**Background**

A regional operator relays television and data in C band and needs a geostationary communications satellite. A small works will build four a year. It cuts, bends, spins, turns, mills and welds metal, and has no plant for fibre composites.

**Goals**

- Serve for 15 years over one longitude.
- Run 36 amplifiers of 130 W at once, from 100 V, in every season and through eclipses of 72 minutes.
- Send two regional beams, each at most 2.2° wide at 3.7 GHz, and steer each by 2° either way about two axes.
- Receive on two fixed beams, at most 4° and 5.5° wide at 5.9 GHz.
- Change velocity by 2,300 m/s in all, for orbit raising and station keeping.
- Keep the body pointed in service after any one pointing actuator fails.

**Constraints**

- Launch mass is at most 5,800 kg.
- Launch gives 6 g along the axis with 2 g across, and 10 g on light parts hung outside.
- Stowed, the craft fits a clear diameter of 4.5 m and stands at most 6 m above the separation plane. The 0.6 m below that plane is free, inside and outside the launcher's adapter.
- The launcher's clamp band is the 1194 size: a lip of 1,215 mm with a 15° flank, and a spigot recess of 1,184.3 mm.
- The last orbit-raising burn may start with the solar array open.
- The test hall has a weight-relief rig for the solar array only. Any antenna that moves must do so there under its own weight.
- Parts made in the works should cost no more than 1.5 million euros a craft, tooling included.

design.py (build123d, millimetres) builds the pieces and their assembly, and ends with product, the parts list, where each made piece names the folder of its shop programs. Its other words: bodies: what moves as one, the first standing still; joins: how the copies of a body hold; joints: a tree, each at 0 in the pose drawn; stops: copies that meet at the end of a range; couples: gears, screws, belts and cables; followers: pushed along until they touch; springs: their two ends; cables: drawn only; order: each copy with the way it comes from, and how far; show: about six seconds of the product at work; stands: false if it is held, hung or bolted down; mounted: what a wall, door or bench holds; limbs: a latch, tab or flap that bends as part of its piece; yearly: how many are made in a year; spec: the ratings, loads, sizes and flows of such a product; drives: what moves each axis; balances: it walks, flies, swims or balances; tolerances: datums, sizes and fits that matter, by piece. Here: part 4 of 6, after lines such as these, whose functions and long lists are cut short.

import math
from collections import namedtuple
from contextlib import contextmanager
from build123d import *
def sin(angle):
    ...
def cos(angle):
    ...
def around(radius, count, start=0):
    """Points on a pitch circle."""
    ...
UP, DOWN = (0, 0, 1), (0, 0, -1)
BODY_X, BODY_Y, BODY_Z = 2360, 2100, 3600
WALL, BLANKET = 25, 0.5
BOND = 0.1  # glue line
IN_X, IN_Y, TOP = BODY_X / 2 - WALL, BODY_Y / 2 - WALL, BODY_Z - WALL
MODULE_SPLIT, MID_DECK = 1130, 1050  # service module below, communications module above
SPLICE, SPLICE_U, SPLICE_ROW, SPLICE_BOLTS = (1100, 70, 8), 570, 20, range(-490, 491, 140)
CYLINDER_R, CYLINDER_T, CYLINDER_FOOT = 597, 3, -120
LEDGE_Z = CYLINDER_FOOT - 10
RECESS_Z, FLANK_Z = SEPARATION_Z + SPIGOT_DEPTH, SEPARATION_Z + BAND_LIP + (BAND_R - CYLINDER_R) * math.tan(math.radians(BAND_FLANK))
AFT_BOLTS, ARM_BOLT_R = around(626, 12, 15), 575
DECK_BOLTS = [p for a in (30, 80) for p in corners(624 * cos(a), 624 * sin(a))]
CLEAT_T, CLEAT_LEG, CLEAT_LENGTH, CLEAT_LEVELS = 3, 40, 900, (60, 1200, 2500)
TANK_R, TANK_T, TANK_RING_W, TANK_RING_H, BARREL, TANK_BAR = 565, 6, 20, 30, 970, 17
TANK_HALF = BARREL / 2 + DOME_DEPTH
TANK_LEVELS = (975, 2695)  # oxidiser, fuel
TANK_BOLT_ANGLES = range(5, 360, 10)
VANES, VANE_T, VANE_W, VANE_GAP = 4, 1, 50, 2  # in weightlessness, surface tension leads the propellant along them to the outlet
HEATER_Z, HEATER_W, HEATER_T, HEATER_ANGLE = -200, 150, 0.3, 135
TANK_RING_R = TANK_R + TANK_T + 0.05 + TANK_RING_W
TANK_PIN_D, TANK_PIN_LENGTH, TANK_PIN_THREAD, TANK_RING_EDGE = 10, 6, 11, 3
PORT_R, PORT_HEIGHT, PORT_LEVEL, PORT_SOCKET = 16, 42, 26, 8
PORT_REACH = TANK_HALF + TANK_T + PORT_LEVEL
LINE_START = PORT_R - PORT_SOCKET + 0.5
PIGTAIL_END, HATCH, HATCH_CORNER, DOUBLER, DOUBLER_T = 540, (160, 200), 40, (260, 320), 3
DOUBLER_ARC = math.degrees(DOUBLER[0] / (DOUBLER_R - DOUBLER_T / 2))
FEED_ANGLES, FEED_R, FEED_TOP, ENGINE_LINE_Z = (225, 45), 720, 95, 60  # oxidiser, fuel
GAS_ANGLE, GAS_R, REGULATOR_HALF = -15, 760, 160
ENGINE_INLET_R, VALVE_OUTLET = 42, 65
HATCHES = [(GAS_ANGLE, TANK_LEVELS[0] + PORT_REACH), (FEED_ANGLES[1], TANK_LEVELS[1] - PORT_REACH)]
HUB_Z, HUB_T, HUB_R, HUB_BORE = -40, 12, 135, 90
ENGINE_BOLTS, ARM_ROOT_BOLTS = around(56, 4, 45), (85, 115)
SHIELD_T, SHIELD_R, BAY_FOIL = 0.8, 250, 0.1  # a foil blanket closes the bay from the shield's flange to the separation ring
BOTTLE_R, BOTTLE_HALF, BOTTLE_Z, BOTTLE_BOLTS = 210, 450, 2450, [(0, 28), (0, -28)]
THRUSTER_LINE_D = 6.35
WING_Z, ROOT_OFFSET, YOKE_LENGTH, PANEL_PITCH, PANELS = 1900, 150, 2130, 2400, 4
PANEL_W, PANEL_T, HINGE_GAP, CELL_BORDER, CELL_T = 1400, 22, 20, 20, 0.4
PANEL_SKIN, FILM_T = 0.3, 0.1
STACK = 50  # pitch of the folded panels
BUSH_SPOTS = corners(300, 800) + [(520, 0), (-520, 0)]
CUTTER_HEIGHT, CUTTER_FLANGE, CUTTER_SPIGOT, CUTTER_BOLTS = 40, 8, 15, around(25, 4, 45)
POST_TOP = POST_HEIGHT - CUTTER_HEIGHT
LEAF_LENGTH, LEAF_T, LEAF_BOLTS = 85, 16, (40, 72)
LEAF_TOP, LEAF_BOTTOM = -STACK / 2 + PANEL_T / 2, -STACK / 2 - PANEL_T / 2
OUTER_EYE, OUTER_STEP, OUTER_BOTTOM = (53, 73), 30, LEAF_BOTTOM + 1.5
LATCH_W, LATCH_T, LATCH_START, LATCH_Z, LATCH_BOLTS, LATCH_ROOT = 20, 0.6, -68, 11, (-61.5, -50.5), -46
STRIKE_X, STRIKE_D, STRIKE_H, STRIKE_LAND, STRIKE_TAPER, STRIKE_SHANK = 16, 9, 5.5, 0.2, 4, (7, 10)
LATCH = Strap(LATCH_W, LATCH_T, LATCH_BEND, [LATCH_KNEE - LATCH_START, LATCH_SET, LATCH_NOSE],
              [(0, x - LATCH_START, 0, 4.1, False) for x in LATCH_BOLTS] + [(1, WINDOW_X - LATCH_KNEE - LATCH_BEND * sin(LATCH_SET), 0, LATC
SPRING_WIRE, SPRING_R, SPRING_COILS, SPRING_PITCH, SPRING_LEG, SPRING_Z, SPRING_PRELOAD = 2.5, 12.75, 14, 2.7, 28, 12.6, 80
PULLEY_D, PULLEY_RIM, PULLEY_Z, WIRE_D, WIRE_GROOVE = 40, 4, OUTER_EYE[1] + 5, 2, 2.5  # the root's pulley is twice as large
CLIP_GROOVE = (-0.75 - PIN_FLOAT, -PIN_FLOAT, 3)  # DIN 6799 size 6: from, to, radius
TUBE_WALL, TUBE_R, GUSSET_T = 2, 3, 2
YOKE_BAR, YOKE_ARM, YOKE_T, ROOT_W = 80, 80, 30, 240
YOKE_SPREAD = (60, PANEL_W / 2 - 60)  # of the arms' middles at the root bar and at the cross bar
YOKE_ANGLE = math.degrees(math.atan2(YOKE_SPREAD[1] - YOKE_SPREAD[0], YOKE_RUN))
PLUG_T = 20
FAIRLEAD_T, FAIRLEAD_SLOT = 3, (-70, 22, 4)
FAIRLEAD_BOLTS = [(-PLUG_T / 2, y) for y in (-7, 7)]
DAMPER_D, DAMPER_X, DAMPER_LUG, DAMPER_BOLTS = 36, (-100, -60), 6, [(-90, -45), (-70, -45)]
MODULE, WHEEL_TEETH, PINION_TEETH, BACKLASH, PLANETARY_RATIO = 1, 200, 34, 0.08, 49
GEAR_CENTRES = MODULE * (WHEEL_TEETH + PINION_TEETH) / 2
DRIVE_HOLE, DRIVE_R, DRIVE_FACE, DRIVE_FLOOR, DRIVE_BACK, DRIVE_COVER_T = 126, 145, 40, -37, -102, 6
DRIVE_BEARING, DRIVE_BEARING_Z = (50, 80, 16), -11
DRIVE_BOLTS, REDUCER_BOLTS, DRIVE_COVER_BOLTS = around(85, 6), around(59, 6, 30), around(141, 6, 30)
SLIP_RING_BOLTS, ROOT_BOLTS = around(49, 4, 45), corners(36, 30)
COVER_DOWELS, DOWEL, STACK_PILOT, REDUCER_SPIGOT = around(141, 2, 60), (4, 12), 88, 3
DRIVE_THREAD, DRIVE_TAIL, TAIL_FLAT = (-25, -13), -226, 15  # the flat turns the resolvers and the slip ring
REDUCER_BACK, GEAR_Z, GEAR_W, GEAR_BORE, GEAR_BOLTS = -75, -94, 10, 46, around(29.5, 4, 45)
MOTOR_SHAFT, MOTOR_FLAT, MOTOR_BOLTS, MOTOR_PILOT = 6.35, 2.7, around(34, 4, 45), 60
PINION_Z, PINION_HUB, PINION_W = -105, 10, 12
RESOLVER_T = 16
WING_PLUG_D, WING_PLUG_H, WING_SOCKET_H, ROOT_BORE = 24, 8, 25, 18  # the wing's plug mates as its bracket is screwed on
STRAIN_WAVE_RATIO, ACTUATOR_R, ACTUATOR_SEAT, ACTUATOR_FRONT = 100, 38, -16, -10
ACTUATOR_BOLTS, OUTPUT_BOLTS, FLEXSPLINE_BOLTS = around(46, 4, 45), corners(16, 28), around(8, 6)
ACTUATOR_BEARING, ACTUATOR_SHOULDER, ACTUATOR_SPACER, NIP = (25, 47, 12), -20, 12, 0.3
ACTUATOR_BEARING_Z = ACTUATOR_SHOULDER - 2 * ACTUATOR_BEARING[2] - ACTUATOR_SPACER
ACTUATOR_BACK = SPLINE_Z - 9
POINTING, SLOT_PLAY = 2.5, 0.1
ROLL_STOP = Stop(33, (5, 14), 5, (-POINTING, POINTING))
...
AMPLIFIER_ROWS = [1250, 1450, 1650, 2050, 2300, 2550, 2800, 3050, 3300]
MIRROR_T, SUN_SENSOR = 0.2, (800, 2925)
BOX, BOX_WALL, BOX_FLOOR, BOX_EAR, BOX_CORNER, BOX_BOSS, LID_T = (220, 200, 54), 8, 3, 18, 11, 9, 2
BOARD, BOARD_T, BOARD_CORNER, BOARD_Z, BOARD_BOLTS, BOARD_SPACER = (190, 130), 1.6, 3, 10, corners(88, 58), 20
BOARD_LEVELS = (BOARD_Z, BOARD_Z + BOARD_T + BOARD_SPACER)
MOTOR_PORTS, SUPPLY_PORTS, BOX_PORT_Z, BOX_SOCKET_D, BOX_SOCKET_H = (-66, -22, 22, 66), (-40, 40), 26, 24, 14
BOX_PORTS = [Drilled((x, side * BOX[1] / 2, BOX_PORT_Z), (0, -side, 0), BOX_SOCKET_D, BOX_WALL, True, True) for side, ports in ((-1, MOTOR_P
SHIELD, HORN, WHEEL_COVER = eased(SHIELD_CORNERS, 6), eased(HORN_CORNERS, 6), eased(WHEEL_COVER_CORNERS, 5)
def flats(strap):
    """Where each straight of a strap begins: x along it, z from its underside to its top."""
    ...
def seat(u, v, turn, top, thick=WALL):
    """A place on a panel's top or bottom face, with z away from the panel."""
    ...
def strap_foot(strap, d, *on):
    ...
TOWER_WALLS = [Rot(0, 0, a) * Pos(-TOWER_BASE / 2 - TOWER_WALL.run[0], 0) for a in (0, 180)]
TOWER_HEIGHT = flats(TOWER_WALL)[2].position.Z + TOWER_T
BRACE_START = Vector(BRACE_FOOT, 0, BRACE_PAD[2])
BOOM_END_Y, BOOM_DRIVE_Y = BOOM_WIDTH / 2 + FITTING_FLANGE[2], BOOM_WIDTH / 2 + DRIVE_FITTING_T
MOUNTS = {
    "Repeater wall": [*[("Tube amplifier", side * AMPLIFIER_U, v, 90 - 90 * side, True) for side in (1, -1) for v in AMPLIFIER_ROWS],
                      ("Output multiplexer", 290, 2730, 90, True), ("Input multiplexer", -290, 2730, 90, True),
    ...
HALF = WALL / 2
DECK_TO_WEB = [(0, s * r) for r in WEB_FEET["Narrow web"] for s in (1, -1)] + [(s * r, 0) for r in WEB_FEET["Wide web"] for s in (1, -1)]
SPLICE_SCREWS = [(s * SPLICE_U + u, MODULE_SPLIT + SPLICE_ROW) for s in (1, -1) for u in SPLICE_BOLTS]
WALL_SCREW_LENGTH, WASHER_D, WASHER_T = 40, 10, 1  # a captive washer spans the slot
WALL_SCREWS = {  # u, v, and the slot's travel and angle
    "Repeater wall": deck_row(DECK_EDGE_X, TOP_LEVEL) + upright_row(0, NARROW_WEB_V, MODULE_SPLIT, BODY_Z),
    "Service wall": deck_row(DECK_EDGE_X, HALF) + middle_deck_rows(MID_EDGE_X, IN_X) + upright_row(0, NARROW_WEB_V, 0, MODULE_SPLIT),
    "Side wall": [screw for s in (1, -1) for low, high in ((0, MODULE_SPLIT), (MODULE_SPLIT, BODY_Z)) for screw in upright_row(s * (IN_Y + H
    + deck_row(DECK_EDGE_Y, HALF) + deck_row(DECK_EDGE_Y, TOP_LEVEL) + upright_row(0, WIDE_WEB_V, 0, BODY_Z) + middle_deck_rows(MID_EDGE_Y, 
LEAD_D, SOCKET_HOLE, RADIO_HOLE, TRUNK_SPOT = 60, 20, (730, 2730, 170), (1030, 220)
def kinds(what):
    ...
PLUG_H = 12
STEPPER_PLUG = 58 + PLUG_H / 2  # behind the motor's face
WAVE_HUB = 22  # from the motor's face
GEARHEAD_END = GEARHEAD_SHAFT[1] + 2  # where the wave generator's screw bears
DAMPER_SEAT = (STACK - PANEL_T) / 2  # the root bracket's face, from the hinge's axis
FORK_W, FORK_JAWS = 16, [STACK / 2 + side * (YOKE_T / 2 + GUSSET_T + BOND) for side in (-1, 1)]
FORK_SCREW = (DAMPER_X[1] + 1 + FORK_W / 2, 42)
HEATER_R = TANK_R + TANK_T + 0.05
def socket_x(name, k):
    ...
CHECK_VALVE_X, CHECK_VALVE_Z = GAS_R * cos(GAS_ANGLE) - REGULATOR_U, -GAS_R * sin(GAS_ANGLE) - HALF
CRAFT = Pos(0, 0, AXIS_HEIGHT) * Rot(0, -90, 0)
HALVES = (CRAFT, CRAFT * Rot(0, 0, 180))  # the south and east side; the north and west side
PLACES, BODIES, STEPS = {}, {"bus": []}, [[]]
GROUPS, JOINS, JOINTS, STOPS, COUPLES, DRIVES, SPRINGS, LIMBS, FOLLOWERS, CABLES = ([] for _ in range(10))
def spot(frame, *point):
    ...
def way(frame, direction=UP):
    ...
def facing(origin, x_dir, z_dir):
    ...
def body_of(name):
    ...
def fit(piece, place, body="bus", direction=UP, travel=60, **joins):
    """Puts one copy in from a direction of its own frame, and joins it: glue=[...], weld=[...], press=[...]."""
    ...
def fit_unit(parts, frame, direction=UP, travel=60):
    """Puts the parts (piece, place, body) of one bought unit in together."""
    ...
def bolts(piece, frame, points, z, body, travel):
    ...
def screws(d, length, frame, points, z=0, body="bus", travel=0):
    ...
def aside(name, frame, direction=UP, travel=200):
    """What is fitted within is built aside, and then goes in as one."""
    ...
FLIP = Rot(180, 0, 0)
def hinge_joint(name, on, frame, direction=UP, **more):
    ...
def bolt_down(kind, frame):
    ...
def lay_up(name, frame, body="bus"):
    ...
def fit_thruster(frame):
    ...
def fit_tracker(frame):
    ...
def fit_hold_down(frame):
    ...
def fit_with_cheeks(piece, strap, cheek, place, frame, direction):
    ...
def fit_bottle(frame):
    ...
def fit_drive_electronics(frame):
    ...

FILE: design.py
def fit_bearing_pair(piece, width, gap, inner, outer, direction):
    """Two bearings with both spacers between them; inner and outer are each a frame at the pair's lower face, and a body."""
    def bearing(z):
        return fit_unit([(f"{piece} bearing {side} ring", frame * Pos(0, 0, z), body) for side, (frame, body) in (("inner", inner), ("outer", outer))], outer[0], direction)
    first, second = (0, width + gap)[::direction[2]]
    rings = [bearing(first)]
    for side, (frame, body) in (("inner", inner), ("outer", outer)):
        fit(f"{piece} {side} spacer", frame * Pos(0, 0, width), body, direction)
    return rings + [bearing(second)]


def wheel_frame(frame):
    return frame * flats(WHEEL_BRACKET)[1] * Pos(WHEEL_SEAT, 0, WHEEL_BRACKET.t)


def fit_wheel(frame):
    name, base = f"wheel {len(PLACES.get('Flywheel', ())) + 1}", wheel_frame(frame)
    with aside("wheel", frame):
        housing = fit("Wheel base", base)
        fit("Feedthrough", base * Pos(*FEEDTHROUGH), direction=DOWN, glue=[housing])
        fit("Pinch-off tube", base * Pos(*PINCH_OFF), direction=DOWN, glue=[housing])
        motor = fit_unit([("Wheel stator", base, "bus"), ("Wheel magnets", base, name)], base)
        pair = base * Pos(0, 0, WHEEL_BEARING_Z)
        rings = fit_bearing_pair("Wheel", WHEEL_BEARING[2], WHEEL_SPACER, (pair, "bus"), (pair, name), UP)
        JOINS.append([motor[0], housing, "glue"])
        with aside("rotor", base, UP, 110):
            fit("Flywheel", base, name, glue=motor[1:] + [outer for _, outer in rings])
            fit("Set screw", base * Pos(*TRIM_SPOTS[0], WHEEL_RIM[1]), name, travel=10)
            fit("Set screw", base * Pos(*TRIM_SPOTS[4], WHEEL_RIM[0]) * FLIP, name, travel=10)
        fit("Spindle nut", base * Pos(0, 0, SPINDLE_THREAD[0]))
        fit("Wheel seal", base * Pos(0, 0, 8 - SEAL_DEPTH + SEAL_CORD / 2), travel=110)
        fit("Wheel cover", base * Pos(0, 0, 8 + WHEEL_COVER_H) * FLIP, direction=DOWN, travel=110)
        screws(4, 10, base, WHEEL_COVER_BOLTS, 8 + WHEEL_COVER_T)
        fit_with_cheeks("Wheel bracket", WHEEL_BRACKET, "Wheel cheek", frame, base, DOWN)
        screws(6, 16, base * FLIP, WHEEL_BOLTS, WHEEL_BRACKET.t)
    bolt_down("Wheel", frame)
    hinge_joint(name, "bus", base)
    DRIVES.append({"joint": name, "by": motor, "rated": 0.1, "peak": 0.15, "speed": 36000, "brake": False})


def fit_feed(face, t):
    """A horn on the underside of a bracket's head, screwed through it into its splitter."""
    fit("Polarisation splitter", face * Pos(0, 0, t), travel=20)
    horn = face * FLIP * Pos(0, 0, HORN_T)
    fit("Feed horn", horn, travel=20)
    screws(4, 16, horn, HORN_BOLTS, travel=HORN[-1][1] + 20)


def fit_side_feed(frame):
    with aside("side feed", frame):
        fit("Side feed bracket", frame)
        fit_feed(frame * flats(SIDE_FEED_BRACKET)[2] * Pos(SIDE_FEED_SEAT, 0), SIDE_FEED_BRACKET.t)
    bolt_down("Side feed", frame)


def fit_tower(frame):
    cap = frame * Pos(0, 0, TOWER_HEIGHT)
    with aside("tower", frame):
        back = fit("Tower side", frame * Pos(0, TOWER_DEPTH / 2 + TOWER_T) * Rot(90, 0, 0))
        walls = [fit("Tower wall", frame * wall, weld=[back]) for wall in TOWER_WALLS]
        fit("Tower side", frame * Pos(0, -TOWER_DEPTH / 2) * Rot(90, 0, 0), weld=walls)
        fit("Tower cap", cap, weld=walls)
        braces = [fit("Tower brace", frame * Pos(BRACE_START + Vector(0, side * BRACE_SPACING / 2, 0)) * Rot(0, -BRACE_ANGLE, 0) * Rot(90, 0, 0),
                      direction=(-1, 0, 0), weld=walls[:1]) for side in (1, -1)]
        fit("Brace pad", frame * Pos(BRACE_FOOT, 0), direction=DOWN, weld=braces)
    bolt_down("Tower", frame)
    for piece, strap, feed in TOWER_FEEDS:
        place = cap * Pos(0, 0, TOWER_CAP[2]) * feed
        fit(piece, place)
        screws(5, 12, place, strap_foot(strap, 5).points, strap.t)
        fit_feed(place * flats(strap)[1] * Pos(TOWER_FEED_SEAT, 0), strap.t)


def fit_sandwich(skin_piece, core_piece, vertex, body="bus"):
    back = fit(skin_piece, vertex * Pos(0, 0, DISH_T - SANDWICH), body)
    middle = fit(core_piece, vertex * Pos(0, 0, -DISH_T), body, glue=[back])
    fit(skin_piece, vertex, body, glue=[middle])
    return back, middle


def fit_deck_dish(frame, dish, stand, piece):
    aimed = frame * Rot(0, 0, dish.turn)
    head = aimed * Pos(0, 0, STAND_PLATE_T + dish.height) * Rot(0, dish.tilt, 0)
    with aside("dish stand", frame):
        base = fit("Stand base", frame)
        tube = fit(stand, aimed * facing((0, 0, STAND_PLATE_T), UP, (0, 1, 0)), direction=(1, 0, 0), weld=[base])
        fit("Stand head", head, weld=[tube])
    bolt_down(piece, frame)
    face = head * Pos(0, 0, STAND_HEAD_T)
    with aside("dish", face, UP, 30):
        vertex = face * Pos(0, 0, SPOOL_VERTEX + SANDWICH)
        middle = fit_sandwich(piece, f"{piece} core", vertex)[1]
        fit(f"{piece} rim", vertex * Pos(0, 0, DISH_RIM_PROUD), travel=100, glue=[middle])
        for spool in DISH_BOLTS:
            fit("Dish spool", face * Pos(*spool), direction=DOWN, glue=[middle])
    screws(5, 30, face, DISH_BOLTS, SPOOL_H)


def fit_command_antenna(frame):
    with aside("mast", frame):
        base = fit("Mast base", frame)
        mast = fit("Mast", frame * facing((0, 0, STAND_PLATE_T), UP, (0, 1, 0)), direction=(1, 0, 0), weld=[base])
    bolt_down("Command antenna", frame)
    fit("Command antenna", frame * Pos(0, 0, STAND_PLATE_T + MAST_LENGTH), glue=[mast])


FITTERS = {"Thruster": fit_thruster, "Hold-down": fit_hold_down, "Helium bottle": fit_bottle, "Drive electronics": fit_drive_electronics,
           "Wheel": fit_wheel, "Side feed": fit_side_feed, "Tower": fit_tower, "Command antenna": fit_command_antenna, "Tracker bracket": fit_tracker,
           "Braces": lambda frame: bolt_down("Braces", frame), "Reflector": lambda frame: None,
           "Large dish": lambda frame: fit_deck_dish(frame, LARGE_DISH, "Tall stand", "Large dish"),
           "Small dish": lambda frame: fit_deck_dish(frame, SMALL_DISH, "Short stand", "Small dish")}


def equip(name, frame, top, which=0):
    for what, *place in MOUNTS[name]:
        kind, where = kinds(what)[which], frame * seat(*place)
        if not kind or place[3] != top:
            continue
        if kind in FITTERS:
            FITTERS[kind](where)
        else:
            fit(kind, where)
            bolt_down(kind, where)


def fit_stepper(case, turning, body, rotor_body, piece="Stepper"):
    return fit_unit([(f"{piece} stator", case, body), (f"{piece} rotor", turning, rotor_body)], case, DOWN, 30)

def fit_wing_drive(name, frame):
    carrier, rotor = f"{name} carrier", f"{name} motor"
    cover = frame * Pos(0, 0, DRIVE_BACK)
    motor = cover * Pos(GEAR_CENTRES, 0, -DRIVE_COVER_T)
    with aside("wing drive", frame, DOWN, 120):
        housing = fit("Drive housing", frame)
        rings = [fit_unit([("Drive bearing inner ring", place, name), ("Drive bearing outer ring", place, "bus")], frame, DOWN, 140)
                 for place in (frame * Pos(0, 0, DRIVE_BEARING_Z + k * DRIVE_BEARING[2]) for k in (1, 0))]
        shaft = fit("Drive shaft", frame, name, travel=270, press=[inner for inner, _ in rings])
        fit("Wing socket", frame * Pos(0, 0, DRIVE_FACE - WING_SOCKET_H), name, glue=[shaft])
        fit("Lock nut", frame * Pos(0, 0, DRIVE_BEARING_Z), name, DOWN, 230)
        fit("Drive sleeve", frame * Pos(0, 0, DRIVE_FLOOR + REDUCER_SPIGOT), direction=DOWN, travel=230)
        fit("Key", frame, name, (1, 0, 0), 20)
        reducer = fit_unit([("Reducer case", frame, "bus"), ("Reducer output", frame, name), ("Reducer carrier", frame, carrier)], frame, DOWN, 200)
        screws(5, 50, frame * FLIP, REDUCER_BOLTS, -REDUCER_BACK)
        wheel = fit("Gear wheel", frame * Pos(0, 0, GEAR_Z), carrier, DOWN, 150)
        screws(4, 12, frame * FLIP, GEAR_BOLTS, -GEAR_Z - 4, carrier)
        for dowel in COVER_DOWELS:
            fit("Dowel pin", cover * Pos(*dowel, -DOWEL[1] / 2), direction=DOWN, travel=15, press=[housing])
        with aside("drive cover", frame, DOWN, 150):
            turned_half_a_tooth = motor * Rot(0, 0, 180 / PINION_TEETH)
            stepper = fit_stepper(motor, turned_half_a_tooth, "bus", rotor)
            hub = turned_half_a_tooth * Pos(0, 0, PINION_Z - DRIVE_BACK + DRIVE_COVER_T)
            pinion = fit("Pinion", hub, rotor, travel=30)
            fit("Set screw", hub * Pos(MOTOR_FLAT + 6, 0, PINION_HUB / 2) * Rot(0, 90, 0), rotor, travel=10)
            fit("Drive cover", cover, travel=30)
            screws(4, 10, motor * FLIP, MOTOR_BOLTS, 5)
        screws(4, 12, cover * FLIP, DRIVE_COVER_BOLTS, DRIVE_COVER_T)
        for k in range(2):
            place = cover * Pos(0, 0, -DRIVE_COVER_T - k * RESOLVER_T)
            JOINS.append([fit_unit([("Resolver stator", place * Rot(0, 0, 180 * k), "bus"), ("Resolver rotor", place, name)], frame, DOWN, 130)[1], shaft, "glue"])
        place = cover * Pos(0, 0, -DRIVE_COVER_T - 2 * RESOLVER_T)
        JOINS.append([fit_unit([("Slip ring stator", place, "bus"), ("Slip ring rotor", place, name)], frame, DOWN, 100)[1], shaft, "glue"])
        screws(4, 45, place * FLIP, SLIP_RING_BOLTS, 7)
    screws(6, 35, frame, DRIVE_BOLTS)
    hinge_joint(name, "bus", frame)
    hinge_joint(carrier, "bus", frame)
    hinge_joint(rotor, "bus", motor)
    COUPLES.append({"follows": carrier, "drive": name, "ratio": PLANETARY_RATIO, "between": [reducer[2], reducer[1]], "unit": True})
    COUPLES.append({"follows": rotor, "drive": carrier, "ratio": -WHEEL_TEETH / PINION_TEETH, "between": [pinion, wheel]})
    DRIVES.append({"joint": name, "by": stepper, "rated": 17, "peak": 29, "speed": 0.27, "brake": False})


def fit_actuator(name, on, case, output, stops):
    """Stepper, strain wave gear, bearing pair, potentiometer and stop pin in one housing; its output is the body of that name."""
    rotor, motor, pair = f"{name} motor", case * Pos(0, 0, ACTUATOR_BACK), Pos(0, 0, ACTUATOR_BEARING_Z)
    with aside("actuator", case, UP, 150):
        housing = fit("Actuator housing", case, on)
        rings = fit_bearing_pair("Actuator", ACTUATOR_BEARING[2], ACTUATOR_SPACER, (output * pair, name), (case * pair, on), DOWN)
        fit("Actuator sleeve", case, on, DOWN)
        track, wiper = fit_unit([("Potentiometer track", case, on), ("Potentiometer wiper", output, name)], case)
        with aside("shaft", case, UP, 60):  # the pin is pressed in on the bench, with the flange on an anvil
            shaft = fit("Actuator shaft", output, name, glue=[wiper], press=[inner for inner, _ in rings])
            pin = fit("Stop pin", output * Pos(-ROLL_STOP.r, 0, -ROLL_STOP.pin[1] - 0.5), name, DOWN, 20, press=[shaft])
        with aside("geared motor", case, DOWN, 60):
            stepper = fit_stepper(motor, motor, on, rotor)
            gear = fit_unit([("Circular spline", case, on), ("Flexspline", output, name), ("Wave generator", motor, rotor)], case)
            screws(3, 8, motor, [(0, 0)], WAVE_HUB, rotor, 25)
        screws(4, 55, output, FLEXSPLINE_BOLTS, -6, name)
        screws(4, 12, motor * FLIP, MOTOR_BOLTS, 5, on)
    screws(5, 16, case, ACTUATOR_BOLTS, ACTUATOR_FRONT, on)
    JOINS.extend([[track, housing, "glue"], [gear[0], housing, "glue"]])
    STOPS.extend({"joint": name, "at": angle, "between": [pin, housing]} for angle in stops)
    hinge_joint(rotor, on, case)
    COUPLES.append({"follows": rotor, "drive": name, "ratio": -STRAIN_WAVE_RATIO, "between": [gear[2], gear[1]], "unit": True})
    DRIVES.append({"joint": name, "by": stepper, "rated": 12, "peak": 22, "speed": 2, "brake": False})


def fit_geared_drive(drive, name, on, case, output, bracket_seat, stops):
    """Stepper, gearhead, reducer, potentiometer and stop pin on their bracket; the output is the body of that name."""
    kind, unit, z, carrier, rotor = drive.name, drive.reducer, drive_levels(drive), f"{name} carrier", f"{name} motor"
    head, motor = case * Pos(0, 0, z.gearhead), case * Pos(0, 0, z.motor)
    gearhead = fit_unit([(f"{kind} gearhead case", head, on), (f"{kind} gearhead output", head, carrier), (f"{kind} gearhead sun", motor, rotor)], case)
    fit("Gearhead key", head, carrier, (1, 0, 0), 40)
    fit(f"{kind} drive cover", case, on)
    screws(4, 12, head, GEARHEAD_BOLTS, CAP_FLOOR, on)
    gear = fit_unit([(f"{kind} reducer case", case, on), (f"{kind} reducer output", output, name), (f"{kind} wave generator", head, carrier)], case)
    screws(3, 8, head, [(0, 0)], GEARHEAD_END, carrier, 80)
    fit(f"{kind} drive bracket", case * bracket_seat, on, (1, 0, 0), 180)
    housing = fit(f"{kind} drive housing", case, on, travel=80)
    screws(unit.case_bolts.d, unit.case_bolts.length, case * FLIP, unit.case_bolts.points, CAP_FLANGE - z.back, on)
    track, wiper = fit_unit([(f"{kind} potentiometer track", case, on), (f"{kind} potentiometer wiper", output, name)], case)
    with aside("hub", case, UP, 60):
        hub = fit(f"{kind} drive hub", output, name, glue=[wiper])
        pin = fit(f"{kind} stop pin", output * Pos(-drive.stop.r, 0, -drive.stop.pin[1] - 0.5), name, DOWN, 30, press=[hub])
    screws(unit.output_bolts.d, unit.output_bolts.length, output, unit.output_bolts.points, recess_floor(drive), name)
    stepper = fit_stepper(motor, motor, on, rotor, f"{kind} stepper" if drive.brake else "Stepper")
    screws(4, 12, motor * FLIP, MOTOR_BOLTS, 5, on)
    fit("Set screw", motor * Pos(MOTOR_FLAT + 6, 0, SUN_SCREW) * Rot(0, 90, 0), rotor, travel=20)
    JOINS.append([track, housing, "glue"])
    STOPS.extend({"joint": name, "at": angle, "between": [pin, housing]} for angle in stops)
    hinge_joint(carrier, on, case)
    hinge_joint(rotor, on, case)
    COUPLES.append({"follows": carrier, "drive": name, "ratio": -unit.ratio, "between": [gear[2], gear[1]], "unit": True})
    COUPLES.append({"follows": rotor, "drive": carrier, "ratio": drive.gearhead.ratio, "between": [gearhead[2], gearhead[1]], "unit": True})
    rated, peak = joint_torques(drive)
    DRIVES.append({"joint": name, "by": stepper, "rated": rated, "peak": peak, "speed": drive.speed, "brake": drive.brake > 0})


# Where each bracket stands, from its damper or drive
BRACKET_SEAT, HINGE_SEAT, PITCH_SEAT = (facing((-REFLECTOR_STANDOFF, 0, -reach), UP, (1, 0, 0))
                                        for reach in (BRACKET_REACH, bracket_reach(HINGE_DRIVE, HINGE_DRIVE_BRACKET), bracket_reach(PITCH_DRIVE, PITCH_DRIVE_BRACKET)))
BOOM_DRIVE_END, BOOM_IDLE_END = facing((0, BOOM_DRIVE_Y, 0), (1, 0, 0), (0, -1, 0)), facing((0, -BOOM_END_Y, 0), (1, 0, 0), (0, 1, 0))
PITCH_AXIS, ROLL_AXIS = facing((0, PITCH_FACE, 0), (1, 0, 0), (0, -1, 0)), facing((ROLL_FACE, 0, 0), (0, 1, 0), (-1, 0, 0))
ROOTS, BOOMS, GIMBALS = {}, {}, {}


def fit_reflector(side, half):
    boom_body, pitch_body, roll_body = (f"{side} reflector {axis}" for axis in ("hinge", "pitch", "roll"))
    root = ROOTS[side] = half * Pos(BODY_X / 2 + REFLECTOR_STANDOFF, 0, REFLECTOR_HINGE_Z)
    boom = BOOMS[side] = root * Rot(0, BOOM_DROP - REFLECTOR_TILT[side], 0)
    tip = boom * Pos(BOOM_LENGTH, 0)
    gimbal = GIMBALS[side] = tip * Rot(0, -BOOM_DROP, 0)
    vertex, swing, pointing = gimbal * Pos(0, 0, VERTEX_Z), [end - REFLECTOR_TILT[side] for end in HINGE_TRAVEL], [-POINTING, POINTING]
    drive_end, idle_end = BOOM_DRIVE_END, BOOM_IDLE_END
    with aside("boom", root, (1, 0, 0)):
        bars = [fit("Boom bar", boom * Rot(0, 0, 90), boom_body)]
        arms = [fit("Boom arm", boom * Pos(BOOM_TUBE[0] / 2, s * (BOOM_WIDTH - BOOM_TUBE[0]) / 2), boom_body, glue=bars) for s in (1, -1)]
        bars.append(fit("Boom bar", boom * Pos(BOOM_END, 0) * Rot(0, 0, 90), boom_body, glue=arms))
        for bar, end in zip(bars, (boom, boom * Pos(BOOM_END, 0) * Rot(0, 180, 0))):
            for arm, over in zip(arms, (end, end * FLIP)):
                corner = over * Pos(0, (BOOM_WIDTH - BOOM_TUBE[0]) / 2)
                fit("Boom gusset", corner * Pos(0, 0, BOOM_TUBE[1] / 2), boom_body, glue=[bar, arm])
                fit("Boom gusset", corner * Pos(0, 0, -BOOM_TUBE[1] / 2 - GUSSET_T), boom_body, DOWN, glue=[bar, arm])
        fit("Gimbal plate", tip * PITCH_AXIS * PITCH_SEAT * Pos(GIMBAL_PLATE_X, 0, -GIMBAL_PLATE[2]), boom_body, glue=bars[1:])
        fit("Boom drive fitting", boom * drive_end, boom_body, DOWN, DRIVE_PLUG_LENGTH + 10, glue=bars[:1])
        fit("Boom fitting", boom * idle_end, boom_body, DOWN, glue=bars[:1])
        with aside("hinge drive", root * drive_end, DOWN):
            fit_geared_drive(HINGE_DRIVE, boom_body, "bus", root * drive_end, boom * drive_end, HINGE_SEAT, swing[:1])
        with aside("hinge damper", root * idle_end, DOWN):
            fit("Actuator bracket", root * idle_end * BRACKET_SEAT)
            fit_unit([("Damper case", root * idle_end, "bus"), ("Damper rotor", boom * idle_end, boom_body)], root * idle_end, UP, 70)
            screws(5, 12, root * idle_end, ACTUATOR_BOLTS, -10)
        screws(HINGE_DRIVE.bolts.d, HINGE_DRIVE.bolts.length, boom * drive_end, HINGE_DRIVE.bolts.points, DRIVE_FITTING_T, boom_body)
        for pair in (OUTPUT_BOLTS[:2], OUTPUT_BOLTS[2:]):
            screws(5, 16, boom * idle_end, pair, FITTING_FLANGE[2], boom_body)
    screws(6, 25, root * drive_end * HINGE_SEAT, HINGE_FEET, DRIVE_PLATE_T)
    screws(6, 20, root * idle_end * BRACKET_SEAT, BRACKET_FEET, ACTUATOR_BRACKET.t)
    with aside("gimbal", tip, (1, 0, 0)):
        fit_geared_drive(PITCH_DRIVE, pitch_body, boom_body, tip * PITCH_AXIS, gimbal * PITCH_AXIS, PITCH_SEAT, pointing)
        fit("Gimbal link", gimbal * PITCH_AXIS * Pos(-LINK_HALF, 0), pitch_body)
        screws(PITCH_DRIVE.bolts.d, PITCH_DRIVE.bolts.length, gimbal * PITCH_AXIS, PITCH_DRIVE.bolts.points, GIMBAL_LINK.t, pitch_body)
        fit_actuator(roll_body, pitch_body, gimbal * ROLL_AXIS * Rot(0, 0, 180), gimbal * ROLL_AXIS, pointing)
        fit("Dish bracket", gimbal * facing((ROLL_FACE, 0, -DISH_BRACKET_TAIL), UP, (-1, 0, 0)), roll_body)
        screws(5, 16, gimbal * ROLL_AXIS, OUTPUT_BOLTS, DISH_BRACKET.t, roll_body)
    screws(6, 20, tip * PITCH_AXIS * PITCH_SEAT, PITCH_FEET, DRIVE_PLATE_T, boom_body)
    with aside("reflector", gimbal):
        hub = fit("Reflector hub", gimbal * Pos(0, 0, DISH_SEAT), roll_body)
        ribs = {a: fit(piece, vertex * Rot(0, 0, a) * Rot(90, 0, 0) * Pos(0, 0, -RIB_T / 2), roll_body, (1, 0, 0), weld=[hub]) for piece, (_, angles) in RIBS.items() for a in angles}
        rims = []
        for a in (0, 180):
            rims.append(fit("Reflector rim", vertex * Pos(0, 0, RIM_Z + RIM_H / 2) * Rot(0, 0, a), roll_body, UP, 100, weld=rims + [name for b, name in ribs.items() if cos(b - a) > -0.5]))
            for y in (LOCK_Y, -LOCK_Y):
                place = vertex * Rot(0, 0, a) * Pos(LOCK_X, y, RIM_Z)
                bush = fit("Rim bush", place, roll_body, travel=RIM_H + 10, glue=rims[-1:])
                fit("Bolt catcher", place, roll_body, DOWN, glue=[bush])
        with aside("sandwich", vertex, UP, 250):
            back, middle = fit_sandwich("Reflector shell", "Reflector core", vertex, roll_body)
        JOINS.extend([*[[back, name, "glue"] for name in (hub, *ribs.values())], *[[middle, rim, "glue"] for rim in rims]])
    screws(5, 16, gimbal * Pos(0, 0, DISH_SEAT) * FLIP, DISH_HUB_BOLTS, DISH_BRACKET.t, roll_body)
    hinge_joint(boom_body, "bus", root * drive_end, range=swing)
    hinge_joint(pitch_body, boom_body, gimbal * PITCH_AXIS, range=pointing)
    hinge_joint(roll_body, pitch_body, gimbal * ROLL_AXIS, range=pointing)


def hinge_frames(line, width, up):
    """The right and the left hinge of a line, each with whether its outer leaf is on the outboard side."""
    base = facing((width / 2, 0, STACK / 2), (0, 1, 0), (1, 0, 0))
    return [(line * base, True), (line * Rot(0, 0, 180) * base, False)] if up else [(line * FLIP * base, False), (line * Rot(0, 180, 0) * base, True)]


def fit_hinge(frame, inner_body, outer_body, pin):
    with aside("hinge", frame, UP, 40):
        inner = fit("Inner leaf", frame, inner_body)
        fit("Hinge bearing", frame, inner_body, travel=20, glue=[inner])  # its ball and ring are drawn as one
        spring = fit("Hinge spring", frame * Pos(0, 0, SPRING_Z), inner_body, travel=30)
        outer = fit("Outer leaf", frame, outer_body, travel=60)
        pulley = fit(pin, frame, outer_body, travel=80, press=[outer])
        fit("Retaining ring", frame * Pos(0, 0, CLIP_GROOVE[0]), outer_body, (-1, 0, 0), 15, snap=[pulley])
    SPRINGS.append({"copy": spring, "from": [inner_body, spot(frame, -SPRING_LEG, -SPRING_R, SPRING_Z)],
                    "to": [outer_body, spot(frame, SPRING_LEG, -SPRING_R, SPRING_Z + SPRING_COILS * SPRING_PITCH)]})
    return inner, outer


def fit_latch(frame, inner, outer):
    """Locks a hinge open: both hinges at each end of the yoke, and one of each other line."""
    under = frame * facing((0, LEAF_BOTTOM - LATCH_T, LATCH_Z), (1, 0, 0), (0, 1, 0))
    strike = fit("Latch strike", frame * facing((STRIKE_X, OUTER_BOTTOM, LATCH_Z), (1, 0, 0), (0, -1, 0)), body_of(outer), travel=15, press=[outer])
    latch = fit("Hinge latch", under * Pos(LATCH_START, 0), body_of(inner), DOWN, 20)
    screws(4, 8, under * FLIP, [(x, 0) for x in LATCH_BOLTS], 0, body_of(inner))
    name = f"latch {len(LIMBS) + 1}"
    LIMBS.append({"name": name, "of": latch, "box": [[LATCH_ROOT - LATCH_START, -LATCH_W, -1], [sum(LATCH.run[::2]) + 2, LATCH_W, 3]],
                  "at": spot(under, LATCH_ROOT, 0, 0), "axis": way(under, (0, 1, 0)), "range": [0, 9]})
    FOLLOWERS.append({"joint": name, "between": [name, strike], "toward": -1})
    return [latch, strike]


def fit_yoke(frame, body):
    near, far = HINGE_GAP + YOKE_BAR / 2, YOKE_LENGTH - HINGE_GAP - YOKE_BAR / 2
    sides = (frame, frame * Rot(0, 180, 0))
    with aside("yoke", frame, (0, 1, 0)):
        root = fit("Root bar", frame * Pos(0, near), body)
        for s in sides:
            fit("Yoke plug", s * facing((ROOT_W / 2 - PLUG_T, near, 0), (0, 1, 0), (1, 0, 0)), body, glue=[root])
        lead = frame * facing((ROOT_W / 2, near + YOKE_BAR / 2 + FAIRLEAD_T, 0), (1, 0, 0), (0, -1, 0))
        fit("Fairlead", lead, body, (1, 0, 0), glue=[root])  # before the arm, which leans over its screws
        screws(4, 16, lead * FLIP, FAIRLEAD_BOLTS, 0, body)
        arms = [fit("Yoke arm", s * Pos(YOKE_SPREAD[0], near + YOKE_BAR / 2) * Rot(0, 0, 90 - YOKE_ANGLE), body, glue=[root]) for s in sides]
        cross = fit("Cross bar", frame * Pos(0, far), body, glue=arms)
        for s, arm in zip(sides, arms):
            fit("Root gusset", s * Pos(0, HINGE_GAP, YOKE_T / 2), body, glue=[root, *arms])
            for z, direction in ((YOKE_T / 2, UP), (-YOKE_T / 2 - GUSSET_T, DOWN)):
                fit("Corner gusset", s * Pos(YOKE_SPREAD[1], YOKE_LENGTH - HINGE_GAP, z), body, direction, glue=[cross, arm])
            fit("Yoke plug", s * facing((PANEL_W / 2 - PLUG_T, far, 0), (0, -1, 0), (1, 0, 0)), body, glue=[cross])
        lead = frame * facing((PANEL_W / 2, far - YOKE_BAR / 2, 0), (1, 0, 0), (0, -1, 0))
        fit("Fairlead", lead, body, (1, 0, 0), glue=[cross])
        screws(4, 16, lead, FAIRLEAD_BOLTS, FAIRLEAD_T, body)


def fit_solar_panel(frame, body, count):
    """Folded, the cells of every second panel face outward, and its cones with them."""
    with aside("solar panel", frame, (0, 1, 0)):
        _, middle, top = lay_up("Solar panel", frame * Pos(0, 0, -PANEL_T / 2), body)
        film = fit("Panel film", frame * Pos(0, 0, PANEL_T / 2), body, glue=[top])
        fit("Solar cells", frame * Pos(0, 0, PANEL_T / 2 + FILM_T), body, glue=[film])
        for u, v in BUSH_SPOTS:
            place = frame * Pos(u, v) * Rot(180 * (count % 2), 0, 0)
            bush = fit("Panel bush", place, body, glue=[middle])
            if count == PANELS:
                fit("Tie retractor", place * Pos(0, 0, STACK / 2), body, glue=[bush])


HINGE_LINES = [0] + [YOKE_LENGTH + k * PANEL_PITCH for k in range(PANELS)]


def wing_frames(half):
    wall = half * Pos(0, BODY_Y / 2, WING_Z)
    return wall * Rot(-90, 0, 0), wall * Pos(0, ROOT_OFFSET)


def wing_bodies(side):
    return [f"{side} wing drive", f"{side} root hinge", *[f"{side} panel hinge {k + 1}" for k in range(PANELS)]]


def fit_wing(side, half):
    (drive, wing), bodies = wing_frames(half), wing_bodies(side)
    with aside("wing root", drive):
        bracket = fit("Root bracket", drive * Pos(0, 0, DRIVE_FACE), bodies[0])
        fit("Wing plug", drive * Pos(0, 0, DRIVE_FACE), bodies[0], DOWN, 20, glue=[bracket])
    screws(6, 25, drive, ROOT_BOLTS, DRIVE_FACE + 12, bodies[0])
    damper = wing * Pos(0, 0, -STACK / 2)
    fit_unit([("Root damper case", damper, bodies[0]), ("Root damper rotor", damper, bodies[1])], damper, DOWN)
    screws(5, 16, damper * FLIP, [(x, -y) for x, y in DAMPER_BOLTS], DAMPER_LUG - DAMPER_SEAT, bodies[0])
    for k, y in enumerate(HINGE_LINES):
        inboard, outboard, up = bodies[k], bodies[k + 1], k % 2 == 1
        frames = hinge_frames(wing * Pos(0, y), PANEL_W if k else ROOT_W, up)
        hinges = [fit_hinge(frame, *((inboard, outboard) if out else (outboard, inboard)), "Hinge pin" if k or out else "Root pin") for frame, out in frames]
        for frame, out in frames:
            bolts("Fitted bolt", frame, [(-s if out else s, -STACK / 2) for s in LEAF_BOLTS], LEAF_T, inboard, 32)
        if k:
            fit_solar_panel(wing * Pos(0, y + PANEL_PITCH / 2), outboard, k)
        else:
            fit_yoke(wing, outboard)
            fit("Set screw", damper * Pos(*FORK_SCREW, FORK_JAWS[0] + BOND - 6) * FLIP, outboard, travel=10)
        for frame, out in frames:
            bolts("Fitted bolt", frame, [(s if out else -s, -STACK / 2) for s in LEAF_BOLTS], LEAF_T, outboard, 32)
        latches = [fit_latch(frame, *leaves) for (frame, _), leaves in zip(frames[:1] if k > 1 else frames, hinges)]
        hinge_joint(outboard, inboard, frames[0][0] * Pos(0, 0, -(PANEL_W if k else ROOT_W) / 2), UP if up else DOWN, range=[0, 180 if k else 90], holds_by=latches[0])
        STOPS.append({"joint": outboard, "at": 0, "between": list(hinges[0])})
        if k:
            COUPLES.append({"follows": outboard, "drive": inboard, "ratio": 2 if k == 1 else 1, "cable": True})


def tank_ends(level, outlet, inlet):
    """A tank's two poles, each with z outward and x along its port."""
    centre = CRAFT * Pos(0, 0, level)
    return centre * Rot(0, 0, outlet) * FLIP * Pos(0, 0, TANK_HALF + TANK_T), centre * Rot(0, 0, inlet) * Pos(0, 0, TANK_HALF + TANK_T)


def fit_tank(level, outlet):
    centre, pigtails = CRAFT * Pos(0, 0, level), []
    with aside("tank", centre, UP, BODY_Z):
        barrel = fit("Tank barrel", centre)
        fit("Tank ring", centre, travel=BARREL / 2, weld=[barrel])
        for k in range(VANES):
            fit("Tank vane", centre * Rot(0, 0, 360 * (k + 0.5) / VANES) * Rot(90, 0, 0) * Pos(0, 0, -VANE_T / 2), direction=(0, -1, 0), travel=BARREL, weld=[barrel])
        for pole in tank_ends(level, outlet, GAS_ANGLE):
            floor = pole * Pos(0, 0, -TANK_T) * FLIP
            with aside("tank end", pole, UP, 400):
                dome = fit("Tank dome", floor, weld=[barrel])
                port = fit("Tank port", pole, weld=[dome])
                if not pigtails:
                    fit("Tank sponge", floor, weld=[dome])
                pigtails.append(fit("Tank pigtail", pole * Pos(LINE_START, 0, PORT_LEVEL), direction=(1, 0, 0), weld=[port]))
        fit("Tank heater", centre * Pos(0, 0, HEATER_Z) * Rot(0, 0, HEATER_ANGLE), direction=DOWN, travel=BARREL, glue=[barrel])
    for a in TANK_BOLT_ANGLES:
        bolts("Tank screw", centre * Rot(0, 0, a) * Rot(0, 90, 0), [(0, 0)], TANK_RING_R + TANK_PIN_LENGTH, "bus", 20)
    return pigtails


def line_frame(angle, z, rising):
    return CRAFT * Rot(0, 0, angle) * Pos(PIGTAIL_END, 0, z) * Rot(90 if rising else -90, 0, 0)


def fit_engine():
    hub = CRAFT * Pos(0, 0, HUB_Z)
    with aside("engine", CRAFT, DOWN, 400):
        fit("Engine hub", hub)
        for a in range(0, 360, 90):
            fit("Thrust arm", CRAFT * Rot(0, 0, a) * Rot(90, 0, 0), direction=(0, 1, 0))
        screws(6, 25, hub * FLIP, [p for r in ARM_ROOT_BOLTS for p in around(r, 4)])
        fit("Heat shield", hub * FLIP * Pos(0, 0, SHIELD_T))
        engine = fit("Apogee engine", hub * Pos(0, 0, -SHIELD_T), direction=DOWN, travel=320)
        screws(6, 20, hub * FLIP, ENGINE_BOLTS, SHIELD_T + 8, travel=190)
    screws(6, 20, CRAFT * FLIP, around(ARM_BOLT_R, 4), 12 - LEDGE_Z)
    return engine

LONG_WALL, SIDE_WALL = facing((0, BODY_Y / 2, 0), (1, 0, 0), (0, -1, 0)), facing((BODY_X / 2, 0, 0), (0, -1, 0), (-1, 0, 0))
NARROW_WEB, WIDE_WEB = facing((-HALF, 0, 0), (0, 1, 0), (1, 0, 0)), facing((0, HALF, 0), (1, 0, 0), (0, -1, 0))
EARTH_DECK = CRAFT * Pos(0, 0, TOP)


def fit_service_module():
    foot = fit("Separation ring", CRAFT)
    cylinder = fit("Central cylinder", CRAFT, travel=200, glue=[foot])
    fit("Aft deck ring", CRAFT, travel=BODY_Z, glue=[cylinder])
    with aside("aft deck", CRAFT, UP, BODY_Z):
        lay_up("Aft deck", CRAFT)
    screws(6, 35, CRAFT, AFT_BOLTS, WALL)
    for z in (MID_DECK, TOP):
        fit("Deck ring", CRAFT * Pos(0, 0, z), travel=BODY_Z + 100 - z, glue=[cylinder])
    cleats = {a: [fit("Web cleat", CRAFT * Rot(0, 0, a) * Pos(CYLINDER_R, 0, z), direction=(1, 0, 0), glue=[cylinder]) for z in CLEAT_LEVELS] for a in range(0, 360, 90)}
    for angle, z in HATCHES:
        fit("Hatch doubler", CRAFT * Pos(0, 0, z) * Rot(0, 0, angle - DOUBLER_ARC / 2), direction=(cos(DOUBLER_ARC / 2), sin(DOUBLER_ARC / 2), 0), glue=[cylinder])
    pigtails = [fit_tank(level, outlet) for level, outlet in zip(TANK_LEVELS, FEED_ANGLES)]
    for which, half in enumerate(HALVES):
        for name, place, angle in (("Wide web", WIDE_WEB, 0), ("Narrow web", NARROW_WEB, 90)):
            with aside(name.lower(), half * place, (1, 0, 0), 300):
                skins = lay_up(name, half * place)[::2]
                for top in (True, False) if name in MOUNTS else ():
                    equip(name, half * place, top, which)
            JOINS.extend([face, cleat, "glue"] for face in skins for cleat in cleats[angle + 180 * which])
    screws(5, 40, CRAFT * FLIP, DECK_TO_WEB)
    engine = fit_engine()
    for k, (level, angle, line) in enumerate(zip(TANK_LEVELS, FEED_ANGLES, ("Oxidiser line", "Fuel line"))):  # orbital welds
        inlet = fit("Engine line", CRAFT * Rot(0, 0, angle) * Pos(ENGINE_INLET_R, 0, ENGINE_LINE_Z), direction=(1, 0, 0), travel=FEED_R, weld=[engine])
        place = CRAFT * seat(FEED_R * cos(angle), FEED_R * sin(angle), angle, True)
        valves = fit("Latch valve module", place, weld=[inlet])
        bolt_down("Latch valve module", place)
        fit(line, line_frame(angle, level - PORT_REACH, False), direction=(1, 0, 0), travel=200, weld=[pigtails[k][0], valves])
        fit("Gas line", line_frame(GAS_ANGLE, level + PORT_REACH, k == 0), direction=(1, 0, 0), travel=200, weld=[pigtails[k][1], "Pressure control module-1"])
    for half in HALVES:
        for mirrored in (False, True):
            deck = half * (Pos(0, 0, MID_DECK + WALL) * FLIP if mirrored else Pos(0, 0, MID_DECK))
            with aside("middle deck", deck, (1, 1, 0), 600):
                lay_up("Middle deck", deck)
                place = deck * seat(*WHEEL_SPOT, 135 if mirrored else 225, not mirrored)
                fit_wheel(place)
    for quarter in range(4):
        screws(6, 35, CRAFT, DECK_BOLTS[quarter::4], MID_DECK + WALL)


def close_body():
    with aside("earth deck", CRAFT):
        earth = lay_up("Earth deck", EARTH_DECK)[2]
    screws(6, 35, CRAFT, DECK_BOLTS, BODY_Z)
    screws(5, 40, CRAFT, DECK_TO_WEB, BODY_Z)
    faces = {}
    for name, place in (("Service wall", LONG_WALL), ("Repeater wall", LONG_WALL), ("Side wall", SIDE_WALL)):
        for which, (side, half) in enumerate(zip(("south", "north"), HALVES)):
            with aside(name.lower(), half * place, DOWN, 400):
                faces[name, which], _, inside = lay_up(name, half * place)
                equip(name, half * place, True, which)
                if name == "Service wall":
                    for u in (SPLICE_U, -SPLICE_U):
                        fit("Splice strip", half * place * Pos(u, MODULE_SPLIT, WALL), glue=[inside])
                if name == "Repeater wall":
                    fit_wing_drive(f"{side} wing drive", wing_frames(half)[0])
            bolts("Wall screw", half * place * FLIP, [(u, -v) for u, v, *_ in WALL_SCREWS[name]], 0, "bus", WALL_SCREW_LENGTH + 2)
            if name == "Repeater wall":
                screws(5, 35, half * place * FLIP, [(u, -v) for u, v in SPLICE_SCREWS])
    for which, half in enumerate(HALVES):
        fit("Radiator blanket", half * LONG_WALL * Pos(0, 0, -BLANKET), direction=DOWN, glue=[faces["Service wall", which], faces["Repeater wall", which]])
        for module, place, outward in (("Repeater", Pos(0, 0, -MIRROR_T), DOWN), ("Repeater", Rot(0, 180, 0), UP), ("Service", Pos(0, 0, -MIRROR_T), DOWN)):
            fit(f"{module} mirrors", half * LONG_WALL * place, direction=outward, glue=[faces[f"{module} wall", which]])
    for which, half in enumerate(HALVES):
        fit("Side blanket", half * SIDE_WALL * Pos(0, 0, -BLANKET), direction=DOWN, glue=[faces["Side wall", which]])
    fit("Aft blanket", CRAFT * Pos(0, 0, -BLANKET), direction=DOWN, travel=700, glue=["Aft deck skin-1"])
    fit("Bay blanket", CRAFT * Pos(0, 0, RECESS_Z - BAY_FOIL), direction=DOWN, travel=500, glue=["Separation ring-1", "Heat shield-1"])
    fit("Earth blanket", CRAFT * Pos(0, 0, BODY_Z), glue=[earth])
    equip("Aft deck", CRAFT, False)
    equip("Earth deck", EARTH_DECK, True)
    for half in HALVES:
        for name, place in (("Service wall", LONG_WALL), ("Repeater wall", LONG_WALL), ("Side wall", SIDE_WALL)):
            equip(name, half * place, False)


fit_service_module()
close_body()
for reflector_side, wing_side, craft_half in zip(("east", "west"), ("south", "north"), HALVES):
    fit_reflector(reflector_side, craft_half)
    fit_wing(wing_side, craft_half)


# ---------------------------------------------------------------- harness and lines
# Leads and lines are tied to bonded mounts every 150, and the propellant lines wrapped in heater tape, which aren't drawn; waveguides are drawn round
BEND_DIAMETERS, WING_CABLE_D, CROSSING, CABLE_SPREAD, TRUNK_D = 4, 7, 190, 230, 32
SHEATH = "#e8d9b0 plastic"


def with_bends(d, *runs):
    """A way in straights with round corners; each run is a body, a frame and corners in that frame."""
    path = [(body, (frame * Pos(*p)).position) for body, frame, points in runs for p in points]
    ways = [(b - a).normalized() for (_, a), (_, b) in zip(path, path[1:])]
    through = []
    for (body, p), before, after in zip(path, ways[:1] + ways, ways + ways[-1:]):
        back = BEND_DIAMETERS * d * math.tan(math.radians(before.get_angle(after) / 2))
        for point, heading in ((p - before * back, before), (p + after * back, after)):
            if not through or math.dist(tuple(point), through[-1][1]) > 0.5:
                through.append([body, [round(v, 2) for v in point], [round(v, 4) for v in heading]])
    return through


def cable(d, finish, *runs):
    CABLES.append({"d": d, "finish": finish, "through": with_bends(d, *runs)})


def hinge_height(k):
    return STACK / 2 if k % 2 else -STACK / 2


def wire_loop(wing, bodies, k):
    """The closed wire that ties hinge k to the one before it; its swaged balls and its turnbuckle aren't drawn"""
    side = 1 if k % 2 else -1
    through, last = [], None
    for line, angles in ((k, (180, 225, 270)), (k - 1, (270, 315, 0, 45, 90)), (k, (90, 135, 180))):
        r, x = (PULLEY_D / 2, PANEL_W / 2) if line else (PULLEY_D, ROOT_W / 2)
        wrap = [Vector(side * (x + PULLEY_Z), HINGE_LINES[line] - r * cos(a), hinge_height(line) + r * sin(a)) for a in angles]
        if last and k == 1:  # through the fairleads
            lead_off = (wrap[0] - last) * (HINGE_GAP + YOKE_BAR + FAIRLEAD_T / 2) / YOKE_LENGTH
            lead_off.X = 0
            turns = [(p.X, p.Y, min(p.Z, FAIRLEAD_SLOT[1] - FAIRLEAD_SLOT[2] / 2)) for p in (last + lead_off, wrap[0] - lead_off)]
            through += with_bends(WIRE_D, (bodies[k], wing, [last, *turns, wrap[0]]))[1:-1]
        through += [[bodies[k], spot(wing, *p), way(wing, (0, sin(a), cos(a)))] for p, a in zip(wrap, angles)]
        last = wrap[-1]
    through[-1][0] = bodies[k + 1]  # fast in the next panel's pulley
    CABLES.append({"d": WIRE_D, "finish": "stainless steel", "through": through})


def wing_harness(half, bodies, outer):
    """One of a wing's two cables, for the outer or the inner two panels: 20 A in two cores of 4 mm2.

    It runs along the panels' backs, twists along each hinge's axis and ends in the wing's plug; from the socket it passes the drive's shaft to the slip ring.
    """
    drive, wing = wing_frames(half)
    side, last, lane = (1, PANELS, 0) if outer else (-1, PANELS // 2, WING_CABLE_D + 1)
    back, gap, runs = -PANEL_T / 2 - WING_CABLE_D, HINGE_GAP / 2, []
    for k in range(last, 0, -1):
        line, s, z = wing * Pos(side * CABLE_SPREAD, HINGE_LINES[k]), 1 if k % 2 else -1, hinge_height(k)
        strings, tee = (-side * CABLE_SPREAD, PANEL_PITCH / 2), (s * -CROSSING, PANEL_PITCH / 2, back)
        if k > last - 2:
            cable(4, SHEATH, (bodies[k + 1], line, [(*strings, PANEL_T / 2 + FILM_T), (*strings, back), tee]))
        runs.append((bodies[k + 1], line, [*[tee] * (k == last), (s * -CROSSING, gap, back), (s * -150, gap, back), (s * -80, 0, z), (s * -55, 0, z)]))
        low = back if k > 1 else -YOKE_T / 2 - GUSSET_T - WING_CABLE_D
        runs.append((bodies[k], line, [(s * 55, 0, z), (s * 80, 0, z), (s * 150, -gap, low), (s * CROSSING, -gap, low)]))
    far, near, pair = YOKE_LENGTH - YOKE_BAR - lane, HINGE_GAP + YOKE_BAR, side * (WING_CABLE_D + 0.5) / 2
    runs.append((bodies[1], wing, [(side * CABLE_SPREAD + CROSSING, far, low), (YOKE_SPREAD[1] - lane, far, low), (YOKE_SPREAD[0] + 25 - lane, near + 90, low),
                                   (YOKE_SPREAD[0] + 55 - lane, lane, low), (YOKE_SPREAD[0] + 12, lane, low)]))
    runs.append((bodies[0], wing, [(50, lane, low), (38, lane, low), (pair * cos(35), lane, -pair * sin(35)), (pair * cos(35), DRIVE_FACE + WING_PLUG_H - ROOT_OFFSET, -pair * sin(35))]))
    cable(WING_CABLE_D, SHEATH, *runs)
    loop = [(0, DRIVE_FACE - WING_SOCKET_H), *[(x, DRIVE_TAIL - z) for x, z in ((0, 5), (-20, 35), (-20, 80), (39, 80), (39, 40), (19.5, 12), (19.5, -1))]]
    cable(WING_CABLE_D, SHEATH, (bodies[0], drive, [(x, pair, z) for x, z in loop]))


STUB, TO_CRAFT = 44, CRAFT.inverse()
# Where leads end on a piece: point, direction, and how far they run straight on through a wall or post.
SOCKETS = {
    **{name: [((socket_x(name, k), y, height + PLUG_H), UP, 0) for y in (0, 30, -30, 60, -60) if abs(y) < 0.3 * width for k in range(slices)] for name, (_, width, height, slices) in UNITS.items()},
    "Tube amplifier": [((x, y, z), UP, 0) for x, y, z in ((190, 15, 112), (190, 45, 112), (-170, 30, 60), (-210, -42, 64))],  # supply in and on, input, output
    "Battery pack": [((side * CELL_PITCH, 0, CELL_H), UP, 0) for side in (-1, 1)],
    "Drive box": [(tuple(Vector(port.at) - BOX_SOCKET_H * Vector(port.along)), tuple(-Vector(port.along)), 0) for port in BOX_PORTS],
    "Hinge stepper stator": [((-4, 0, -STEPPER_PLUG - HINGE_DRIVE.brake), DOWN, 0)],
    "Stepper stator": [((-4, 0, -STEPPER_PLUG), DOWN, 0)], "Resolver stator": [((0, 63, -8), (0, 1, 0), 0)], "Slip ring stator": [((-57, 0, -46), (-1, 0, 0), 0)],
    "Feedthrough": [((0, 0, -PLUG_H), DOWN, 0)], "Polarisation splitter": [((0, 0, 95), UP, 0), ((0, 46, 42.5), (0, 1, 0), 0)],
    "Helium bottle": [((BOTTLE_HALF + 20, 0, 0), (1, 0, 0), 0)],
    "Thruster": [((0, 0, 60), UP, 0), ((7, 26, 70), UP, 0), ((7, -26, 70), UP, 0)],  # valve leads, fuel, oxidiser
    "Latch valve module": [((20, 38, 75), UP, 0), ((20, -38, 75), UP, 0), ((-25, -38, 70), UP, 0)],
    "Pressure control module": [((0, 0, 140), UP, 0), *[((85, y, 100), UP, 0) for y in (80, -80, 0)], *[((CHECK_VALVE_X + 15, y, CHECK_VALVE_Z + 50), UP, 0) for y in (-70, 70)]],
    "Tank heater": [((HEATER_R + 8.1, 0, 0), (1, 0, 0), 20)], "Star tracker": [((0, 0, 0), DOWN, 0)],
    "Apogee engine": [((14, 14, ENGINE_LINE_Z - HUB_Z + SHIELD_T + 20), UP, 0)],
    **{name: [((0, 0, 0), DOWN, WALL)] for name in ("Launch lock", "Sun sensor", "Safe plug", "Earth sensor", "Fill and drain valve", "Umbilical socket")},
    "Bolt cutter": [((0, 0, -CUTTER_SPIGOT), DOWN, POST_TOP + WALL - CUTTER_SPIGOT)], "Command antenna": [((0, 0, -25), DOWN, MAST_LENGTH + STAND_PLATE_T)]}


def socket(name, k=0):
    """The mouth of a copy's socket and the first corner of its lead, in the craft's frame."""
    piece, count = name.rsplit("-", 1)
    place, (point, direction, through) = TO_CRAFT * PLACES[piece][int(count) - 1], SOCKETS[piece][k]
    return [spot(place, *point), spot(place, *(Vector(point) + Vector(direction) * (STUB + through)))]


def route(start, moves, end=()):
    """Each move runs along one axis of the craft, to the place given or else to that of the far end."""
    points = list(start)
    for move in moves.split():
        axis = "xyz".index(move[0])
        points.append([(float(move[1:]) if move[1:] else end[1][axis]) if k == axis else v for k, v in enumerate(points[-1])])
    return points + list(end[:1])


def lead(d, start, moves, end=(), halves=HALVES, finish=SHEATH):
    """A lead within the bus, and its twin in the other half; without an end it is teed into a line."""
    for half in halves:
        cable(d, finish, ("bus", half, route(start, moves, end)))


def single(d, start, moves, end):
    lead(d, start, moves, end, HALVES[:1])


def line(start, moves, end=(), halves=HALVES):
    lead(THRUSTER_LINE_D, start, moves, end, halves, "titanium")


def feed(thruster, moves, end=()):
    """A thruster's fuel line, and the oxidiser line of its twin in the other half."""
    for inlet, half in enumerate(HALVES, 1):
        line(socket(f"Thruster-{thruster}", inlet), moves, end, [half])


def jumper(d, start, end):
    for half in HALVES:
        cable(d, SHEATH, ("bus", half, start + end[::-1]))


def radio_lead(d, start, end, y):
    """An amplifier's own lead to a multiplexer: it runs in a layer of its own, and crosses the narrow web in its hole."""
    a, b = ([x, y, z] for (x, _, z), _ in (start, end))
    crossing = [[math.copysign(80, p[0]), y, RADIO_HOLE[1]] for p in (a, b) if a[0] * b[0] < 0]
    jumper(d, [start[0], a, *crossing], [end[0], b])


def gimbal_gate(z):
    """Where a gimbal's cable meets the hinge's axis, beyond the damper."""
    return [[BODY_X / 2 + REFLECTOR_STANDOFF, y, REFLECTOR_HINGE_Z + z] for y in (-680, -680 - STUB)]


def gimbal_cables(side, half, pitch_moves, roll_moves):
    boom, under, back = BOOMS[side], -BOOM_TUBE[1] / 2 - GUSSET_T - 4, ACTUATOR_BACK - STEPPER_PLUG
    for port, moves, z in ((2, pitch_moves, 14), (3, roll_moves, -14)):
        y, x = -BOOM_WIDTH / 2 + BOOM_TUBE[0] / 2 - z / 2, BOOM_END + z / 2
        runs = [("bus", half, route(socket("Drive box-1", port), moves, gimbal_gate(z))),
                (f"{side} reflector hinge", boom, [(0, -620, z), (0, -595, z), (110, -595, z), (110 - z, -530, under), (200, y, under), (x, y, under)])]
        if port == 2:
            plug = PITCH_FACE - drive_levels(PITCH_DRIVE).motor + STEPPER_PLUG
            runs.append((f"{side} reflector hinge", boom, [(x, plug + STUB, under), (BOOM_LENGTH - 4, plug + STUB, 0), (BOOM_LENGTH - 4, plug, 0)]))
        else:
            runs.append((f"{side} reflector hinge", boom, [(x, -120, under - 8), (BOOM_LENGTH - 60, -120, under - 8)]))
            runs.append((f"{side} reflector pitch", GIMBALS[side], [(60, -120, -20), (270, -120, 0), (270, 4, 0), (ROLL_FACE - back, 4, 0)]))
        cable(5, SHEATH, *runs)


for wing_side, craft_half in zip(("south", "north"), HALVES):
    for outer_panels in (True, False):
        wing_harness(craft_half, wing_bodies(wing_side), outer_panels)
    for hinge_line in range(1, PANELS + 1):
        wire_loop(wing_frames(craft_half)[1], wing_bodies(wing_side), hinge_line)
for count, case in enumerate(PLACES["Actuator housing"], 1):  # each potentiometer joins its motor's plug
    plug_z = ACTUATOR_BACK - STEPPER_PLUG
    cable(2, SHEATH, (body_of(f"Actuator housing-{count}"), case, [(0, 28, -13), (0, 66, -13), (0, 66, plug_z - 14), (6, 0, plug_z - 14), (6, 0, plug_z)]))
for geared, bracket in ((HINGE_DRIVE, HINGE_DRIVE_BRACKET), (PITCH_DRIVE, PITCH_DRIVE_BRACKET)):  # over the bracket's top
    level, over_top = drive_levels(geared), bracket.run[-1] - DRIVE_AXIS + 6
    lead_z, plug_z = level.front - TRACK_LEAD, level.motor - STEPPER_PLUG - geared.brake
    run = [(geared.neck / 2 + TRACK_W, lead_z), (over_top, lead_z), (over_top, level.gearhead), (ACTUATOR_R + 6, level.motor + 20), (ACTUATOR_R + 6, plug_z - 14), (6, plug_z - 14), (6, plug_z)]
    for count, case in enumerate(PLACES[f"{geared.name} drive housing"], 1):
        cable(2, SHEATH, (body_of(f"{geared.name} drive housing-{count}"), case, [(x, 0, z) for x, z in run]))
for box in PLACES["Drive box"]:  # pigtails
    for port in BOX_PORTS:
        for level, strand in zip(BOARD_LEVELS, (-4, 4)):
            run = [(BOX[1] / 2 - BOX_WALL - y, BOX_PORT_Z + strand) for y in (0, 6)] + [(BOARD[1] / 2 + y, level + 6) for y in (5, -2)]
            cable(3, SHEATH, ("bus", box, [(port.at[0], -port.along[1] * y, z) for y, z in run]))
for base in PLACES["Wheel base"]:
    cable(2, SHEATH, ("bus", base, [(*FEEDTHROUGH, 12), (*FEEDTHROUGH, 22), (0, 38, 22), (0, 38, 35)]))
for count in (1, 2, 4, 5):  # series links
    jumper(8, socket(f"Battery pack-{count}", 1), socket(f"Battery pack-{count + 1}", 0))
for column in (0, 1):  # the supply runs on from amplifier to amplifier; input and output are each amplifier's own
    for row in range(len(AMPLIFIER_ROWS)):
        amplifier, channel, layer = f"Tube amplifier-{column * len(AMPLIFIER_ROWS) + row + 1}", 2 * row + column, RADIO_HOLE[0] + 56 - 14 * row
        radio_lead(4, socket(amplifier, 2), socket("Input multiplexer-1", channel + 2), layer + 7)
        radio_lead(8, socket(amplifier, 3), socket("Output multiplexer-1", channel), layer)
        if row:
            jumper(8, socket(f"Tube amplifier-{column * len(AMPLIFIER_ROWS) + row}", 1 - column), socket(amplifier, column))
# Engine valves
lead(4, socket("Apogee engine-1"), "y104 z160 x800 y z480 x z", socket("Remote unit-1"))
# Helium, and the oxidiser and fuel manifolds; their titanium tubes are drawn like cables
line(socket("Helium bottle-1"), "z1720 x700 z1440 y-40 z2800 x y z", socket("Pressure control module-1", 1), HALVES[:1])
line(socket("Helium bottle-2"), "y-750 x600 y x z", socket("Pressure control module-1", 2), HALVES[:1])
feed(5, "x910 y910 z1080 x480 y480 z200 y400 x y z", socket("Latch valve module-2", 1))
feed(1, "z-125 x910 z40 x480 y600 z280 y480")
feed(10, "z160 y960 z240 y860 x1100 y1000 x990 z80 x840 y898 z40")
feed(9, "x1195 y-770 z250 y-850 x1100 y-40 z160 x740 y40 x1100 y960 x1020 z240 y1000")
